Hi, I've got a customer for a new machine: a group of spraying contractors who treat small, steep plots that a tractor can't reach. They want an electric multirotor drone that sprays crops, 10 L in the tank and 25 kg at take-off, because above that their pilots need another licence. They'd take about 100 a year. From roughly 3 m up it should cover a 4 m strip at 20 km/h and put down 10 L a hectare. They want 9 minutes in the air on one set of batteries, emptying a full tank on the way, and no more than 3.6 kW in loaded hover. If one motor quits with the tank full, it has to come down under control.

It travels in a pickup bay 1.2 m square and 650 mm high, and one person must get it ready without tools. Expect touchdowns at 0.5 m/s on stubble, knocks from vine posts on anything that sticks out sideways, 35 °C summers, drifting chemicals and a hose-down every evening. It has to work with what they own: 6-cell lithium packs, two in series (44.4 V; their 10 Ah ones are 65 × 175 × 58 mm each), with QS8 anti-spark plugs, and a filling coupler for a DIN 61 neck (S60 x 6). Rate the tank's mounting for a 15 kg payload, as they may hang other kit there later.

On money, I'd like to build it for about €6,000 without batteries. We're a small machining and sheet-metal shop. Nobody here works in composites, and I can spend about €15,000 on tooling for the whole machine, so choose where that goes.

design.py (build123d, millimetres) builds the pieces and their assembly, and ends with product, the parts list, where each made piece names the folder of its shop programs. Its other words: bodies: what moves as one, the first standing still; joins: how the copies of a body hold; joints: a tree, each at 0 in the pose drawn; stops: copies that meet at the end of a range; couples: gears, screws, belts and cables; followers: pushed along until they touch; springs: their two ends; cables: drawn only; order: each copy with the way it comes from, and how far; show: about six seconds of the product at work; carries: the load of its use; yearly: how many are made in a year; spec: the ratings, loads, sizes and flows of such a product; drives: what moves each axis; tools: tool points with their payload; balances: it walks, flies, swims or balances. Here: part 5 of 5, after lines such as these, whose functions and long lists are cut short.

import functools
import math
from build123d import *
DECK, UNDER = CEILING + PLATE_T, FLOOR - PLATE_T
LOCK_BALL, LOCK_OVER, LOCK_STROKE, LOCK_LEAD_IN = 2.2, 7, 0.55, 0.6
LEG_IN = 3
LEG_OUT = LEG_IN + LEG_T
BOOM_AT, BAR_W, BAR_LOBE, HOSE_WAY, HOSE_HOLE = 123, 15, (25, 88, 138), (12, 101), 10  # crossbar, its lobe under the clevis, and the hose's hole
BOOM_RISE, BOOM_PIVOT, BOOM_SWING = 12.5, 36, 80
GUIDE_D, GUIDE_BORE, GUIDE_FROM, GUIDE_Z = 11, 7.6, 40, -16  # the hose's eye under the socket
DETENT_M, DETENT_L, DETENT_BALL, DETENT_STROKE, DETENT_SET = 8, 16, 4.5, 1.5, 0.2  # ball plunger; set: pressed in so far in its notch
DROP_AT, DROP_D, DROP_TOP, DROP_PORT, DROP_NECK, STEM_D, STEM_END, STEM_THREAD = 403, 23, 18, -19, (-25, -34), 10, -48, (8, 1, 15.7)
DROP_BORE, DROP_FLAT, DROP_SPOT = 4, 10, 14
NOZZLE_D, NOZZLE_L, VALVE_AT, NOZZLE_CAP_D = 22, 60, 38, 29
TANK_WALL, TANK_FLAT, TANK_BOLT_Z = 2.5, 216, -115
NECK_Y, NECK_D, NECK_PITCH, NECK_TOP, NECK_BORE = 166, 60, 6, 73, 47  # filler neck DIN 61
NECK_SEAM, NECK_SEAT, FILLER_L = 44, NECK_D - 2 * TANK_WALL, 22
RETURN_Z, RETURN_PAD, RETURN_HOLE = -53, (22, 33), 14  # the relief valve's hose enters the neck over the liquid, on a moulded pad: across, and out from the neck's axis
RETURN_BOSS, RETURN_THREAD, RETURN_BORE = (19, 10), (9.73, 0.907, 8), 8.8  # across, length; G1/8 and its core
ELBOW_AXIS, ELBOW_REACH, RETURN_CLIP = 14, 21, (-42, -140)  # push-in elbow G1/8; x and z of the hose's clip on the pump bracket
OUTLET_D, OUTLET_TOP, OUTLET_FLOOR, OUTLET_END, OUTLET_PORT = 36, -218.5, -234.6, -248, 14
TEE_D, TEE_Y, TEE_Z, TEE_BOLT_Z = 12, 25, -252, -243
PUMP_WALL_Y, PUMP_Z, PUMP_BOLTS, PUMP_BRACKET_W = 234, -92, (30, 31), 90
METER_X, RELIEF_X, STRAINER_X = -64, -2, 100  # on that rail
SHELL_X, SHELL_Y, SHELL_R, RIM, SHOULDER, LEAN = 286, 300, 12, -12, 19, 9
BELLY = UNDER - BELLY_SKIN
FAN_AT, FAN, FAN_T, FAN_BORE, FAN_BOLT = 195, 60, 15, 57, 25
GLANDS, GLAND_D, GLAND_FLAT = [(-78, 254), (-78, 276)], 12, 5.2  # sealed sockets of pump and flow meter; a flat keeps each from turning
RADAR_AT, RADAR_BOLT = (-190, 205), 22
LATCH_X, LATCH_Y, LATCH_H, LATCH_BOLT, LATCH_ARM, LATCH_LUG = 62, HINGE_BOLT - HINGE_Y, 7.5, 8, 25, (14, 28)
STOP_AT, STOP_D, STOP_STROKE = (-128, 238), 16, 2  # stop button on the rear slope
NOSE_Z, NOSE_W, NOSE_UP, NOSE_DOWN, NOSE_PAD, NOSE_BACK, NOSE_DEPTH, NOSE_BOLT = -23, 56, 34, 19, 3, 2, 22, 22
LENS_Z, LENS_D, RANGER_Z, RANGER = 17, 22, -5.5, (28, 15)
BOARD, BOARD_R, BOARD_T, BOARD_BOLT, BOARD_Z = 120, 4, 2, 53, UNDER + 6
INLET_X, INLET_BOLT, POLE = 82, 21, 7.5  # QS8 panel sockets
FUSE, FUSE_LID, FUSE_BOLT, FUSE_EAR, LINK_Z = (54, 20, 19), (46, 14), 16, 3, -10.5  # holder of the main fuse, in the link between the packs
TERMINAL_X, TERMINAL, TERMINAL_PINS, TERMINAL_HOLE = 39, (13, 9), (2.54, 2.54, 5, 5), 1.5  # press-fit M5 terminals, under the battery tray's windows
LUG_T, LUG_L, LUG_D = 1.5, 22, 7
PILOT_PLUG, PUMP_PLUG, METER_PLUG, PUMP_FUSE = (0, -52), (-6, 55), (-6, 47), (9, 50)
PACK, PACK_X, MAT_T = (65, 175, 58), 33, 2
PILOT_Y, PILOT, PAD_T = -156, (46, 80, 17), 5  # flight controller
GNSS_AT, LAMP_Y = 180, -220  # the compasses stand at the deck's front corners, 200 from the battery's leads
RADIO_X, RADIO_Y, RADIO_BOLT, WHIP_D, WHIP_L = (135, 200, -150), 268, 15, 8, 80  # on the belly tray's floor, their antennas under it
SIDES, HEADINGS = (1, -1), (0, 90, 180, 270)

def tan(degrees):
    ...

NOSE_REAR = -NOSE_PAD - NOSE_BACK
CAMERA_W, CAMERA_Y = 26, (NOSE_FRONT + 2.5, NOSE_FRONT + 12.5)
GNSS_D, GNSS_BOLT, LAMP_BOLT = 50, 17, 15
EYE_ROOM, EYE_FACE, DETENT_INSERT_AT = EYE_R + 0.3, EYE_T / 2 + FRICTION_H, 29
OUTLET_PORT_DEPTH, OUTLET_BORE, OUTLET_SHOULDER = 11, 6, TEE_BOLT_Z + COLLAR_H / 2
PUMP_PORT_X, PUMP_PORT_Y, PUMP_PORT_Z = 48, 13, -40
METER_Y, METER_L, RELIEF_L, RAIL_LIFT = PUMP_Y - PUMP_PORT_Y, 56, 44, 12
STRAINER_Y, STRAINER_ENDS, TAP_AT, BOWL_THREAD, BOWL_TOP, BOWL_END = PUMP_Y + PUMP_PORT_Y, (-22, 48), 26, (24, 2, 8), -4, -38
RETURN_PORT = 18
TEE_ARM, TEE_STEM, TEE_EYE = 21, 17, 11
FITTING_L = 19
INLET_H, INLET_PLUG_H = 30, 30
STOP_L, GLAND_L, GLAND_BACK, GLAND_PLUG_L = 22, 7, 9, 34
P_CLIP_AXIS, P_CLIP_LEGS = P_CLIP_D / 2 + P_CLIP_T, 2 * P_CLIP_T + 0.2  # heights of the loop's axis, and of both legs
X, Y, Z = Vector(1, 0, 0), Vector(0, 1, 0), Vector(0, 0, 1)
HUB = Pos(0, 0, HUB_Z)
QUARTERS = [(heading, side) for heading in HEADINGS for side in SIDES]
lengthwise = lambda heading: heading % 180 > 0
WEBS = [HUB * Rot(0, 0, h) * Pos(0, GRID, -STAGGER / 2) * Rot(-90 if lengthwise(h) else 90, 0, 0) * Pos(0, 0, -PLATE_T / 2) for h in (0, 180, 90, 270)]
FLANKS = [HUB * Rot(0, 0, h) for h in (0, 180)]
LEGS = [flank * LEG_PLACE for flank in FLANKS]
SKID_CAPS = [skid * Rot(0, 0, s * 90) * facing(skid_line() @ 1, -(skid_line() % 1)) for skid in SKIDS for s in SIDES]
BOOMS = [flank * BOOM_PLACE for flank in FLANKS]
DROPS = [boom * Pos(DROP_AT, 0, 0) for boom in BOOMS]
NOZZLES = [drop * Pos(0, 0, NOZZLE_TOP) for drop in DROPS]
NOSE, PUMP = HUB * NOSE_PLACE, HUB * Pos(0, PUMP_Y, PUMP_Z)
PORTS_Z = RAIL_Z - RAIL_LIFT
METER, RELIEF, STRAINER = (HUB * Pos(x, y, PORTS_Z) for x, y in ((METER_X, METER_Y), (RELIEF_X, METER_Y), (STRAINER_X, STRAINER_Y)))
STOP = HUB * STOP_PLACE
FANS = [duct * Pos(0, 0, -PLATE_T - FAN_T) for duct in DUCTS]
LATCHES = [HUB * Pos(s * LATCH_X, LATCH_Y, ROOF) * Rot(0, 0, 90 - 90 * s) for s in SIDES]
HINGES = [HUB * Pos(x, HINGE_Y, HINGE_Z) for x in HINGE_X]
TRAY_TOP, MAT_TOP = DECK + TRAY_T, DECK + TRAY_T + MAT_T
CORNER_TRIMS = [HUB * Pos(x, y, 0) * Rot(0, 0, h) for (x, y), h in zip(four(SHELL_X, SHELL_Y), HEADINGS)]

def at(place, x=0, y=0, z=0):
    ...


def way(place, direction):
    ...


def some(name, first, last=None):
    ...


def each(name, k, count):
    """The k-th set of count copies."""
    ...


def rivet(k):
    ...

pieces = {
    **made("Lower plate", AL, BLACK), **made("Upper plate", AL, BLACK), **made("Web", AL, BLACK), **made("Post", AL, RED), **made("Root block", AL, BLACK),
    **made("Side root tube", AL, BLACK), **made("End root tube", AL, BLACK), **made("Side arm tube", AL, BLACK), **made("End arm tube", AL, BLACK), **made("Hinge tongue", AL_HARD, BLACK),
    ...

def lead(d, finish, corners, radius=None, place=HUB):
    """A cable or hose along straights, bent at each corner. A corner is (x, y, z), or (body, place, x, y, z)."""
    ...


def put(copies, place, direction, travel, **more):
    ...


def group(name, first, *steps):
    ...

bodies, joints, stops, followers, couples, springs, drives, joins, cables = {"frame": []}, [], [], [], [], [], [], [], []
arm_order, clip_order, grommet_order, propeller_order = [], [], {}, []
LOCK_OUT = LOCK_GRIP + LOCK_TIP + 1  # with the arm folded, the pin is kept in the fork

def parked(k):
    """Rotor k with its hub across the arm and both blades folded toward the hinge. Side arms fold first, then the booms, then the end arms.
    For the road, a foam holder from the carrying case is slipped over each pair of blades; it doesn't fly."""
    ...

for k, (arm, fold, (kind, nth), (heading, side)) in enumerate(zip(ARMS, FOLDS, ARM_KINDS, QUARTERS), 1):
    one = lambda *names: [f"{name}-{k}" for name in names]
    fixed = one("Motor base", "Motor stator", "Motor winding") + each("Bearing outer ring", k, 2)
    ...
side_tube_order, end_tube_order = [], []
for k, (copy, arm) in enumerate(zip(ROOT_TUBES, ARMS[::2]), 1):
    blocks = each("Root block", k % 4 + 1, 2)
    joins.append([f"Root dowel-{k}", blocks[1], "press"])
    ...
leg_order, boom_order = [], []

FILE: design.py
for k, (side, leg, boom) in enumerate(zip(SIDES, LEGS, BOOMS), 1):
    one = lambda *names: [f"{name}-{k}" for name in names]
    nozzle = one("Nozzle body", "Valve cap", "Nozzle cap", "Nozzle tip")
    bodies[f"boom {k}"] = one("Boom socket", "Boom", "Boom bolt", "Small nut", "Nozzle drop", "Grub screw", "Grub tip", "Hose fitting", "Nozzle gasket", "Nozzle nut") + nozzle
    bodies[f"detent ball {k}"] = one("Detent ball")
    joints += [{"name": f"boom fold {k}", "type": "hinge", "on": "frame", "moves": f"boom {k}", "at": at(boom), "axis": way(boom, side * Z), "range": [-BOOM_SWING, BOOM_SWING], "holds_by": one("Boom clevis", "Boom socket")},
               {"name": f"detent {k}", "type": "slide", "on": "frame", "moves": f"detent ball {k}", "at": at(boom, -EYE_ROOM), "axis": way(boom, -X), "range": [-DETENT_SET, DETENT_STROKE - DETENT_SET]}]
    stops += [{"joint": f"boom fold {k}", "at": s * BOOM_SWING, "between": one("Boom socket", "Boom clevis")} for s in SIDES]
    followers.append({"joint": f"detent {k}", "between": one("Detent ball", "Boom socket"), "toward": -1})
    joins += [one("Hose grommet", "Leg") + ["snap"], *[[c, f"Skid-{k}", "press"] for c in each("Skid cap", k, 2)],
              *[[c, f"Boom clevis-{k}", "press"] for c in each("Clevis insert", k, 2) + one("Detent insert")]]  # knurled inserts, melted in
    hose_y = side * HOSE_WAY[0]
    cables.append(lead(6, "#cfcfc9 plastic", [(side * TEE_ARM, TEE_Y, TEE_Z), (side * 62, TEE_Y, TEE_Z), ("frame", leg, LEG_IN - 26, hose_y, HOSE_WAY[1]), ("frame", leg, LEG_OUT + 14, hose_y, HOSE_WAY[1]),
                                              *[(f"boom {k}", boom, *p) for p in ((0, hose_y, GUIDE_Z - 4), (GUIDE_FROM - 6, 0, GUIDE_Z), (DROP_AT - 90, 0, DROP_PORT), (DROP_AT - DROP_FLAT + 1 - FITTING_L, 0, DROP_PORT))]], 90))
    leg_order += [
        group(f"clevis {k}", f"Boom clevis-{k}", put(each("Clevis insert", k, 2), leg, -X, 15), put(f"Detent insert-{k}", boom, -X, 30), put(one("Detent body", "Detent ball"), boom, -X, 40)),
        group(f"skid {k}", f"Skid-{k}", *[{"put": [lug], "along": f"Skid-{k}"} for lug in each("Skid lug", k, 2)], put(each("Skid bolt", k, 2), leg, -X, 30), put(each("Skid nut", k, 2), leg, X, 10),
              *[put(f"Skid cap-{n}", SKID_CAPS[n - 1], Z, 30) for n in (2 * k - 1, 2 * k)]),
        group(f"leg {k}", f"Leg-{k}", put(f"Hose grommet-{k}", leg, X, 15), put(each("Leg bracket", k, 2), leg, -X, 30), put(each("Leg screw", k, 4), leg, X, 25), put(f"@skid {k}", leg, -X, 30), put(each("Lug screw", k, 4), leg, X, 30),
              put(f"@clevis {k}", leg, X, 20), put(each("Clevis screw", k, 2), leg, -X, 20)),
        {"put": [f"@leg {k}"], "path": [[0, 0, -20], [side * 120, 0, 0]]}, put(each("Block bolt", k, 4), HUB, Z, 55)]
    boom_order += [
        group(f"drop {k}", f"Nozzle drop-{k}", put(f"Hose fitting-{k}", boom, -X, 15), put(f"Nozzle nut-{k}", boom, -Z, 20), put(f"Nozzle gasket-{k}", boom, -Z, 10), put(nozzle, boom, -Z, 20)),
        group(f"spray boom {k}", f"Boom-{k}", put(f"Boom socket-{k}", boom, -X, 45), put(f"Boom bolt-{k}", boom, Y, 30), put(f"Small nut-{k}", boom, -Y, 15), put(f"@drop {k}", boom, X, 130), put(one("Grub screw", "Grub tip"), boom, Z, 20)),
        put(f"@spray boom {k}", boom, X, 40), *[put(c, boom, Z, 10) for c in [f"Boom sleeve-{k}", *each("Disc spring", k, 4)]], put(f"Boom pivot bolt-{k}", boom, Z, 50),
        put(f"Boom washer-{k}", boom, -Z, 20), put(f"Boom pivot nut-{k}", boom, -Z, 20)]

HATCH_OPEN, UNLATCHED = 95, {"latch 1": 90, "latch 2": 90}
bodies.update({"hatch": ["Hatch frame-1", "Hood-1", *some("Hatch hinge leaf", 1, 3), *some("Small insert", 3, 5), *some("Hinge screw", 1, 3)], "filler cap": ["Filler cap-1", "Filler gasket-1"],
               "pump rotor": ["Pump rotor-1"], "tap": ["Strainer tap-1"], "bowl": ["Strainer bowl-1", "Strainer-1"], "stop button": ["Stop button-1"]})
for k, (side, latch, fan) in enumerate(zip(SIDES, LATCHES, FANS), 1):
    bodies.update({f"latch lever {k}": [f"Latch lever-{k}"], f"fan rotor {k}": [f"Fan rotor-{k}"]})
    joints += [{"name": f"latch {k}", "type": "hinge", "on": "frame", "moves": f"latch lever {k}", "at": at(latch, z=LATCH_H), "axis": [0, 0, side], "range": [0, 90], "holds_by": [f"Latch lever-{k}", f"Latch base-{k}"]},
               {"name": f"fan {k}", "type": "hinge", "on": "frame", "moves": f"fan rotor {k}", "at": at(fan, z=FAN_T / 2), "axis": [0, 0, 1]}]
joints += [
    {"name": "hatch", "type": "hinge", "on": "frame", "moves": "hatch", "at": at(HINGES[1]), "axis": [1, 0, 0], "range": [0, HATCH_OPEN], "after": UNLATCHED,
     "holds_by": ["Hatch hinge leaf-2", "Hatch hinge foot-2"]},  # three hinges hold 0.9 N m: 4 N at its edge, and three times its weight
    {"name": "filler", "type": "screw", "on": "frame", "moves": "filler cap", "at": at(HUB, 0, NECK_Y, NECK_TOP), "axis": [0, 0, 1], "pitch": NECK_PITCH, "range": [0, 360 * FILLER_L / NECK_PITCH], "comes_out": True},
    {"name": "tap", "type": "hinge", "on": "frame", "moves": "tap", "at": at(STRAINER, TAP_AT), "axis": [0, 0, 1], "range": [0, 90], "holds_by": ["Strainer tap-1", "Strainer head-1"]},
    {"name": "bowl", "type": "screw", "on": "frame", "moves": "bowl", "at": at(STRAINER, z=BOWL_TOP), "axis": [0, 0, -1], "pitch": BOWL_THREAD[1], "range": [0, 360 * BOWL_THREAD[2] / BOWL_THREAD[1]], "comes_out": True},
    {"name": "stop", "type": "slide", "on": "frame", "moves": "stop button", "at": at(STOP), "axis": way(STOP, -Z), "range": [0, STOP_STROKE], "holds_by": ["Stop button-1", "Stop switch-1"]},
    {"name": "pump", "type": "hinge", "on": "frame", "moves": "pump rotor", "at": at(PUMP), "axis": [1, 0, 0]}]
stops.append({"joint": "hatch", "at": HATCH_OPEN, "between": ["Hatch hinge leaf-2", "Hatch hinge foot-2"]})
drives.append({"joint": "pump", "by": ["Pump motor-1", "Pump rotor-1"], "rated": 0.15, "peak": 0.3, "speed": 3000 * 6, "brake": False})
# Screws in metal threads that have no lock nut are set with medium thread locker; those on plastic covers have a nylon patch.
joins += [
    *[[c, "Battery tray-1", "press"] for c in some("Fuse stud", 1, 2)], *[[c, "Lower plate-1", "press"] for c in some("Board standoff", 1, 4)], *[[c, "Pump bracket-1", "press"] for c in some("Clinch nut", 1, 10)],
    *[["Tank-1", c, "overmould"] for c in some("Tank insert", 1, 4)], *[[c, "Power board-1", "press"] for c in some("Board terminal", 1, 2)],
    *[[c, "Camera housing-1", "press"] for c in some("Small insert", 1, 2)], *[[c, "Hatch frame-1", "press"] for c in some("Small insert", 3, 5)],  # knurled inserts, melted in
    *[[f"Small insert-{k + 6}", f"Fan duct-{k // 2 + 1}", "press"] for k in range(4)],
    *[[c, "Canopy-1", "glue"] for c in some("End trim", 1, 2) + some("Side trim", 1, 2) + some("Corner trim", 1, 4) + ["Window seal-1", "Neck collar-1", "Hatch seal-1"]],
    *[[c, "Belly tray-1", "glue"] for c in some("Vent filter", 1, 4) + ["Belly collar-1", "Belly cover-1"]],
    ["Filler neck-1", "Tank-1", "weld"], ["Spout-1", "Tank-1", "weld"], ["Return boss-1", "Tank-1", "weld"], *[rivet(k) + ["crimp"] for k in range(1, 17)], ["Tee collar-1", "Outlet-1", "clamp"],
    ["Window-1", "Window seal-1", "glue"], ["Hood-1", "Hatch frame-1", "glue"], ["Hose cartridge-1", "Outlet-1", "press"], ["Outlet gasket-1", "Outlet-1", "press"],
    ["Battery mat-1", "Battery tray-1", "glue"], ["Damper pad-1", "Upper plate-1", "glue"], ["Flight controller-1", "Damper pad-1", "glue"],
    *[[f"Battery plug-{k}", f"Battery socket-{k}", "press"] for k in (1, 2)],  # plugged in, and held by their contacts' springs
    *[[strap, held, "tie"] for strap in some("Battery strap", 1, 2) for held in ("Battery tray-1", "Battery-1", "Battery-2")]]  # buckled

# Supply rails
#   44.4 V; 77 A in loaded hover, 36 A empty, 196 A at full thrust, 240 A at the motors' peak, but capped at 150 A by the flight controller: two 6S packs in series through anti-spark QS8 plugs (the isolator,
#   two quarter turns away), a 150 A fuse in the link between them, and 8 AWG leads with bolted lugs to the varnished power board and its shunts.
#   85 % of their 10 Ah give 14 min of hover empty, or 11 min of which 6 spray the 10 L.
#     8 speed controllers, 40 A each: XT60 and 2 x 14 AWG (red lead); from each, 3 x 16 AWG in one PUR sheath run inside the tubes to the 3.5 mm plugs of its sensorless
#     30 A motor, which pull out at the pod. A P-clip holds that lead to the frame and a clamp to the hinge's tongue, so no pull reaches a plug. A fold draws 35 mm
#     from the service loop between them; on unfolding, the return spring pulls them back, and keeps the lead taut and out of the faces' way.
#     Wires that run together are drawn as one cable, and of the plugs only those of the power leads and under the belly
#     Pump, 1.4 A: 3 A blade fuse for 58 V, changed through the battery tray; its lead also carries the pulse-width command.
#   5 V, 1.3 A, twice, from two converters with a fuse each; either alone keeps up the flight controller, 2 satellite receivers, radio receiver, telemetry and status lamp.
#   12 V, 0.9 A, from a third converter and fuse, for all that is wet or may fail: 2 fans, camera, video transmitter and height radar, by way of the flight controller's
#   lead; a regulator on it gives range sensor and flow meter 5 V of their own.
# The flight controller's lead brings nine pulse lines to the board, which passes them on (white leads), and takes back current, voltage and flow.
# The camera's signal passes the flight controller, which adds its data, to the video transmitter.
# Stop: the latching button on the canopy, the hand controller's guarded switch or a failsafe ends the pulses; speed controllers and pump then stop. There are no brakes or encoders.
# Cooling: the canopy has no opening to the sky. The fans draw 28 m3/h from the sheltered gap between belly and tank, up the ducts' risers and through their filters,
# and blow it over the speed controllers and the board, and out under the belly; 110 W warm it by 12 K.
BOARD_TOP, CUP_Z, PILOT_X, PILOT_Z = BOARD_Z + BOARD_T, TRAY_TOP + 7.5, PILOT[0] / 2, DECK + PAD_T + 6
PORT_Z, LUG_Z, GLAND_IN, GLAND_OUT = PUMP_Z + PUMP_PORT_Z, BOARD_TOP + TERMINAL[1] + LUG_T + 1.5, BELLY + GLAND_BACK - 3, BELLY - GLAND_PLUG_L
(GLAND_X, PUMP_GLAND_Y), (_, METER_GLAND_Y) = GLANDS
RETURN_X, RETURN_Y = -RETURN_PAD[1] - RETURN_BOSS[1] - ELBOW_AXIS, PUMP_WALL_Y - P_CLIP_AXIS

def to_pilot(start, x, y):
    """A thin lead from the rear of the bay: up through the deck's corner window at x, and along the deck between battery socket and canopy standoff."""
    lane = math.copysign(32, x) + x / 2
    return lead(3, "black rubber", [*start, (x, 170, -20), (x, 170, PILOT_Z), (lane, 110, PILOT_Z), (lane, y, PILOT_Z), (math.copysign(PILOT_X, x), y, PILOT_Z)])


for side, flank, colour in zip(SIDES, FLANKS, ("red rubber", "black rubber")):
    cables += [
        *[lead(6.4, pole, [(PACK_X - 8, y, MAT_TOP + PACK[2]), (PACK_X - 8, y, 96), (INLET_X, y, 96), (INLET_X, y, TRAY_TOP + INLET_H + INLET_PLUG_H)], place=flank)
          for pole, y in (("red rubber", POLE), ("black rubber", -POLE))],
        lead(6.4, colour, [(side * INLET_X, POLE, CUP_Z), (side * INLET_X, POLE, LUG_Z), (side * (TERMINAL_X + LUG_L), POLE, LUG_Z)], 19.8),
        lead(6.4, "blue rubber", [(side * INLET_X, -POLE, CUP_Z), (side * INLET_X, -POLE, LINK_Z), (side * (FUSE[0] / 2 - 7), -POLE, LINK_Z)], 19.8),  # link between the packs
        lead(3, "black rubber", [(side * PILOT_X, -165, PILOT_Z), (side * 100, -165, PILOT_Z), (side * 135, -GNSS_AT, DECK + 7), (side * (GNSS_AT - GNSS_D / 2), -GNSS_AT, DECK + 7)]),  # satellite receiver
        lead(3, "black rubber", [(side * PILOT_X, -146, PILOT_Z), (side * 178, -146, PILOT_Z), (side * 178, -62, PILOT_Z), (side * 178, -62, -7), (side * 178, -FAN / 2, -7)]),  # fan
        lead(3, "black rubber", [(side * PILOT_X, -182, PILOT_Z), (side * 58, -182, PILOT_Z), (side * 58, -182, -20), (side * 58, -230, -20), (side * 1.7, -266, NOSE_Z), ("frame", NOSE, side * 1.7, 8, 0),
                                 *([("frame", NOSE, 1.7, CAMERA_Y[1] + 1.6, 0), ("frame", NOSE, 1.7, CAMERA_Y[1] + 1.6, LENS_Z - 2)] if side > 0 else [("frame", NOSE, -1.7, NOSE_REAR - 9, 0)])])]
cables += [
    lead(4.5, "grey rubber", [(PILOT_X, -135, PILOT_Z + 7), (62, -135, PILOT_Z + 7), (62, -135, -10), (0, -135, -10), (*PILOT_PLUG, -10), (*PILOT_PLUG, BOARD_TOP + 1)]),  # flight controller
    lead(3, "black rubber", [(0, PILOT_Y - PILOT[1] / 2, DECK + 7.5), (0, LAMP_Y + 10, DECK + 7.5)]),  # status lamp
    to_pilot([(*RADAR_AT, BELLY), (*RADAR_AT, -20)], -142, -134),  # height radar
    *[to_pilot([(x, RADIO_Y - half, UNDER + 6), (x, 240, UNDER + 6)], up, y) for x, half, up, y in zip(RADIO_X, (14, 12, 13), (126, 134, -134), (-122, -128, -128))],  # radios
    to_pilot([("frame", STOP, 0, 0, -STOP_L), ("frame", STOP, 0, 0, -46)], -124, -122),  # stop button; its plug comes off with the canopy
    lead(4.4, "black rubber", [(GLAND_X, PUMP_GLAND_Y, GLAND_OUT), (GLAND_X, PUMP_GLAND_Y, PUMP_Z), (-62, PUMP_GLAND_Y, PUMP_Z)]),  # pump, outside
    lead(4.4, "black rubber", [(GLAND_X + 5, PUMP_GLAND_Y, GLAND_IN), (-56, PUMP_GLAND_Y, GLAND_IN), (-56, 170, -9), (-56, 122, -9), (PUMP_PLUG[0], 122, -9), (*PUMP_PLUG, -9), (*PUMP_PLUG, BOARD_TOP + 1)]),
    lead(3, "grey rubber", [(GLAND_X, METER_GLAND_Y, GLAND_OUT), (GLAND_X, METER_GLAND_Y, -135), (METER_X, METER_GLAND_Y, PORTS_Z), (METER_X, METER_Y + 12, PORTS_Z)]),  # flow meter, outside
    lead(3, "grey rubber", [(GLAND_X + 5, METER_GLAND_Y, GLAND_IN), (-50, METER_GLAND_Y, GLAND_IN), (-50, 215, -20), (-50, 170, -7), (-50, 128, -7), (0, 128, -7), (0, 70, -7), (*METER_PLUG, -7), (*METER_PLUG, BOARD_TOP + 1)]),
    # Hoses: outlet, strainer, pump, relief valve, flow meter, tee; and from the relief valve back to the tank
    lead(8, "#deded8 plastic", [(0, 0, OUTLET_END - 2.5), (0, 0, -282), (63, 8, -282), (63, 24, -221), (8, 36, -221), (8, 120, -215), (180, 200, PORTS_Z), (180, STRAINER_Y, PORTS_Z), (STRAINER_X + STRAINER_ENDS[1], STRAINER_Y, PORTS_Z)], 27),
    lead(8, "#deded8 plastic", [(STRAINER_X + STRAINER_ENDS[0], STRAINER_Y, PORTS_Z), (PUMP_PORT_X, STRAINER_Y, PORTS_Z), (PUMP_PORT_X, STRAINER_Y, PORT_Z)], 27),
    lead(6, "#cfcfc9 plastic", [(PUMP_PORT_X, METER_Y, PORT_Z), (PUMP_PORT_X, METER_Y, PORTS_Z), (RELIEF_X + RELIEF_L / 2, METER_Y, PORTS_Z)], 26),
    lead(6, "#cfcfc9 plastic", [(RELIEF_X - RELIEF_L / 2, METER_Y, PORTS_Z), (METER_X + METER_L / 2, METER_Y, PORTS_Z)]),
    lead(6, "#cfcfc9 plastic", [(METER_X - METER_L / 2, METER_Y, PORTS_Z), (-120, METER_Y, PORTS_Z), (-120, 190, -182), (-8, 110, -220), (-8, 48, -220), (-70, 44, -220), (-70, 34, -292), (0, TEE_Y, -292), (0, TEE_Y, TEE_Z - TEE_STEM)], 23),
    lead(6, "#cfcfc9 plastic", [(RELIEF_X, METER_Y, PORTS_Z - RETURN_PORT), (RELIEF_X, METER_Y, -218), (RETURN_CLIP[0], RETURN_Y, -218), (RETURN_CLIP[0], RETURN_Y, RETURN_CLIP[1] + 12),
                                (RETURN_X, RETURN_Y, RETURN_Z), (RETURN_X, NECK_Y + ELBOW_REACH - 17, RETURN_Z)], 22)]

web_order = []
for k, web in enumerate(WEBS, 1):
    inboard = -Z if k > 2 else Z
    web_order += [group(f"web {k}", f"Web-{k}", put(each("Speed controller", k, 2), web, inboard, 20), put(each("Controller screw", k, 4), web, -inboard, 15)), put(f"@web {k}", HUB, Z, 50)]

order = [
    {"put": ["Lower plate-1"]}, put(some("Board standoff", 1, 4), HUB, -Z, 15),
    group("board", "Power board-1", put(some("Board socket", 1, 8) + some("Board terminal", 1, 2), HUB, Z, 15)), put("@board", HUB, Z, 20), put(some("Board screw", 1, 4), HUB, Z, 15),
    *[put(each("Controller plug", k, 2), Rot(0, 0, h), X, 12) for k, h in enumerate(HEADINGS, 1)],
    *web_order, put(some("Post", 1, 8), HUB, Z, 45), put(some("Root block", 3, 4) + some("Root block", 7, 8), HUB, Z, 60),
    *[group(f"duct {k}", f"Fan duct-{k}", put(some("Small insert", 4 + 2 * k, 5 + 2 * k), HUB, -Z, 12)) for k in (1, 2)],
    group("deck", "Upper plate-1", put(some("Post", 9, 16), HUB, -Z, 15), put(some("Post screw", 5, 12), HUB, Z, 20),
          put(["Satellite receiver-1", "Satellite receiver-2", "Status lamp-1", "Damper pad-1"], HUB, Z, 20), put(some("Unit screw", 1, 6), HUB, -Z, 15), put("Flight controller-1", HUB, Z, 20),
          *[step for k in (1, 2) for step in (put(f"@duct {k}", HUB, Z, 55), put([f"Fan frame-{k}", f"Fan rotor-{k}"], HUB, -Z, 20), put(each("Fan screw", k, 2), HUB, -Z, 25))]),
    put("@deck", HUB, Z, 40), put(some("Block bolt", 9, 16), HUB, Z, 55), put(some("Block nut", 1, 8), HUB, -Z, 15), *side_tube_order,
    group("nose", "Camera housing-1", put(some("Small insert", 1, 2), NOSE, Y, 15), put(["Camera-1", "Range sensor-1"], NOSE, Y, 30), put("Camera back-1", NOSE, Y, 20), put("Camera gasket-1", NOSE, Y, 10)),
    group("belly", "Belly tray-1", put("@nose", NOSE, -Y, 20), put(some("Camera screw", 1, 2), NOSE, Y, 20), put("Belly cover-1", NOSE, -Y, 10), put("Height radar-1", HUB, -Z, 20), put(some("Unit screw", 11, 12), HUB, Z, 15),
          put(some("Vent filter", 1, 4) + ["Belly collar-1", "Pump socket-1", "Meter socket-1"], HUB, Z, 20), put(some("Socket nut", 1, 2), HUB, -Z, 15),
          put(["Telemetry radio-1", "Radio receiver-1", "Video transmitter-1"], HUB, Z, WHIP_L + 10), put(some("Unit screw", 13, 18), HUB, -Z, 15)),
    *[group(f"bush {k}", f"Tray bush-{k}", put(f"Tray washer-{k}", HUB, Z, 10)) for k in range(1, 17)],
    put("@belly", HUB, -Z, 60), *[put(f"@bush {k}", HUB, -Z, 15) for k in range(1, 17)],
    group("pump mount", "Pump bracket-1", put(some("Clinch nut", 1, 10) + ["P-clip-9"], HUB, -Y, 15), put("Clip screw-9", HUB, Y, 15), put("Clip washer-9", HUB, -Y, 15), put("Clip nut-9", HUB, -Y, 15)),
    put("@pump mount", HUB, -Z, 20), put(some("Tank hanger", 1, 4), HUB, -Z, 20), put(some("Hanger washer", 1, 8), HUB, -Z, 10),
    put(some("Post screw", 13, 18) + some("Bracket screw", 1, 2) + some("Hanger screw", 1, 8), HUB, -Z, 25), *end_tube_order, put(some("Post screw", 1, 4), HUB, Z, 20),
    # The board's small plugs go in now, while the deck's middle is open.
    group("battery bay", "Battery tray-1", put(some("Fuse stud", 1, 2), HUB, Z, 15), put("Main fuse-1", HUB, -Z, 15), put(some("Small nut", 6, 7), HUB, -Z, 10),
          put(some("Battery socket", 1, 2) + ["Battery mat-1"], HUB, Z, 20), put(some("Unit screw", 7, 10), HUB, -Z, 15)),
    put(some("Cable lug", 1, 2), HUB, Z, 30), put("@battery bay", HUB, Z, 30), put(some("Terminal screw", 1, 2), HUB, Z, 35), put(some("Canopy standoff", 1, 4), HUB, Z, 20),
    group("outlet", "Outlet-1", put("Hose cartridge-1", HUB, -Z, 20), put("Outlet gasket-1", HUB, Z, 30)),
    group("tank", "Tank-1", put(some("Tank insert", 1, 2), HUB, X, 15), put(some("Tank insert", 3, 4), HUB, -X, 15),  # the tank leaves its mould with them in it
          put("Filler neck-1", HUB, Z, 15), put("Spout-1", HUB, -Z, 15), put("Return boss-1", HUB, -X, 15), put("Return elbow-1", HUB, -X, 15), put("@outlet", HUB, -Z, 50),
          put("Tee collar-1", HUB, -Z, 20), put("Tee-1", HUB, Y, 15), put("Tee screw-1", HUB, Y, 45), put("Tee nut-1", HUB, -Y, 15)),
    put("@tank", HUB, -Z, 260), *[put(each(name, k, 2), flank, X, 20) for k, flank in enumerate(FLANKS, 1) for name in ("Tank washer", "Tank bolt")],
    group("pump", ["Pump motor-1", "Pump rotor-1"], put(some("Pump pad", 1, 4), HUB, -Y, 10), put(some("Pump sleeve", 1, 4), HUB, -Y, 12), put(some("Pump pad", 5, 8), HUB, Y, 10)),
    put("@pump", HUB, Y, 60), put(some("Pump washer", 1, 4), HUB, Y, 10), put(["Flow meter-1", "Relief valve-1"], HUB, Y, 30), put(["Strainer head-1", "Strainer tap-1", "Strainer bowl-1", "Strainer-1"], HUB, Y, 30),
    put(some("Pump screw", 1, 4) + some("Rail screw", 1, 6), HUB, Y, 20), put(["Pump plug-1", "Meter plug-1"], HUB, -Z, 15),
    *leg_order, *arm_order, *clip_order, *boom_order, put(some("Inlet filter", 1, 2), HUB, Z, 40),
    group("hatch hinges", "Canopy-1", put(some("End trim", 1, 2) + some("Side trim", 1, 2), HUB, -Z, 20), *[put(f"Corner trim-{k}", trim, ((X + Y) * tan(LEAN) - Z).normalized(), 15) for k, trim in enumerate(CORNER_TRIMS, 1)],
          put(["Window seal-1", "Neck collar-1", "Hatch seal-1"], HUB, Z, 20), put("Window-1", HUB, Z, 15), put(["Stop switch-1", "Stop button-1"], STOP, Z, 30), put("Stop nut-1", STOP, -Z, 30),
          *[put([f"Hatch hinge foot-{k}", f"Hatch hinge leaf-{k}"], HUB, Z, 20) for k in (1, 2, 3)], put(some("Hinge bolt", 1, 3), HUB, Z, 20), put(some("Backing strip", 1, 2), HUB, -Z, 15), put(some("Small nut", 3, 5), HUB, -Z, 15),
          *[put([f"Latch base-{k}", f"Latch lever-{k}"], HUB, Z, 20) for k in (1, 2)], put(some("Latch bolt", 1, 4), HUB, -Z, 15)),
    put("@hatch hinges", HUB, Z, 100), put(some("Canopy screw", 1, 4), HUB, Z, 20), put(["Filler cap-1", "Filler gasket-1"], HUB, Z, 30),
    put(some("Battery", 1, 2), HUB, Z, 70), {"put": some("Battery strap", 1, 2), "in_place": "threaded"}, put(some("Battery plug", 1, 2), HUB, Z, 50),  # the straps go through the tray on the bench and are only buckled here
    group("lid", "Hatch frame-1", put(some("Small insert", 3, 5), HUB, -Y, 12), put("Hood-1", HUB, Z, 20)),
    put("@lid", HUB, Z, 50, aside={f"Latch lever-{k}": [-side * LATCH_LUG[0], 0, 0] for k, side in enumerate(SIDES, 1)}), put(some("Hinge screw", 1, 3), HUB, -Y, 15),
    *propeller_order, put(some("Spinner", 1, 8), HUB, -Z, 15), put(some("Propeller screw", 1, 16), HUB, -Z, 25)]


def arms(joint, value, ends=(False, True)):
    """One joint of the four end arms, of the four side arms, or of all."""
    return {f"{joint} {k}": value for k, (heading, side) in enumerate(QUARTERS, 1) if lengthwise(heading) in ends}


def rotors(turns, park=False):
    """Neighbours turn against each other."""
    return {f"rotor {k}": park * parked(k)[f"rotor {k}"] - side * 360 * turns for k, (heading, side) in enumerate(QUARTERS, 1)}


product = {
    "name": "Crop-spraying octocopter, 10 L", "yearly": 100, "balances": True,
    "pieces": pieces, "bodies": bodies, "joins": joins, "joints": joints, "stops": stops, "followers": followers, "couples": couples, "springs": springs, "drives": drives, "cables": cables, "order": order,
    "tools": [{"on": "Tank-1", "at": at(HUB, z=TANK_BOLT_Z), "payload_kg": 15}],
    "carries": [{"on": ["Tank-1"], "newtons": 150}],
    "show": [{"move": rotors(1), "seconds": 0.7}, {"move": {**rotors(11), "pump": 2880, "fan 1": 2880, "fan 2": 2880}, "seconds": 2.6, "steady": True}, {"move": rotors(12, park=True), "seconds": 0.6},
             {"move": {**{joint: angle for k in range(1, 9) for joint, angle in parked(k).items() if "blade" in joint}, **arms("release", LOCK_STROKE)}, "seconds": 0.5},
             {"move": arms("lock", LOCK_OUT), "seconds": 0.3}, {"move": arms("fold", 90, [False]), "seconds": 0.6},
             {"move": {"boom fold 1": 70, "boom fold 2": 70}, "seconds": 0.4}, {"move": arms("fold", 90, [True]), "seconds": 0.6}, {"move": arms("lock", 0), "seconds": 0.2}],
    "spec": {"grams": 15000,  # an estimate: 25 kg at take-off, less 10 L of liquid
             "flows": [{"of": "water", "in": at(HUB, 0, NECK_Y, NECK_SEAM), "out": at(HUB, z=OUTLET_END), "bore": OUTLET_BORE},
                       {"of": "water", "bar": 3.5, "in": at(DROPS[0], -DROP_FLAT - FITTING_L / 2, 0, DROP_PORT), "out": at(NOZZLES[0], z=-NOZZLE_L - 12), "bore": 2}],
             "volts": 44.4, "watts": 3600,
             "loads": [*[{"on": f"Motor plate-{k}", "newtons": 58, "way": [0, 0, 1]} for k in (2, 7)],  # a rotor's full thrust, at 5800 rpm
                       {"on": "Tank-1", "newtons": 220, "way": [1, 0, 0]},  # the full tank at 2 g, in a drifting touchdown
                       {"on": "Tank-1", "newtons": 490, "way": [0, 0, -1]}]},  # and at 4.5 g, with the skids at the end of their travel
}
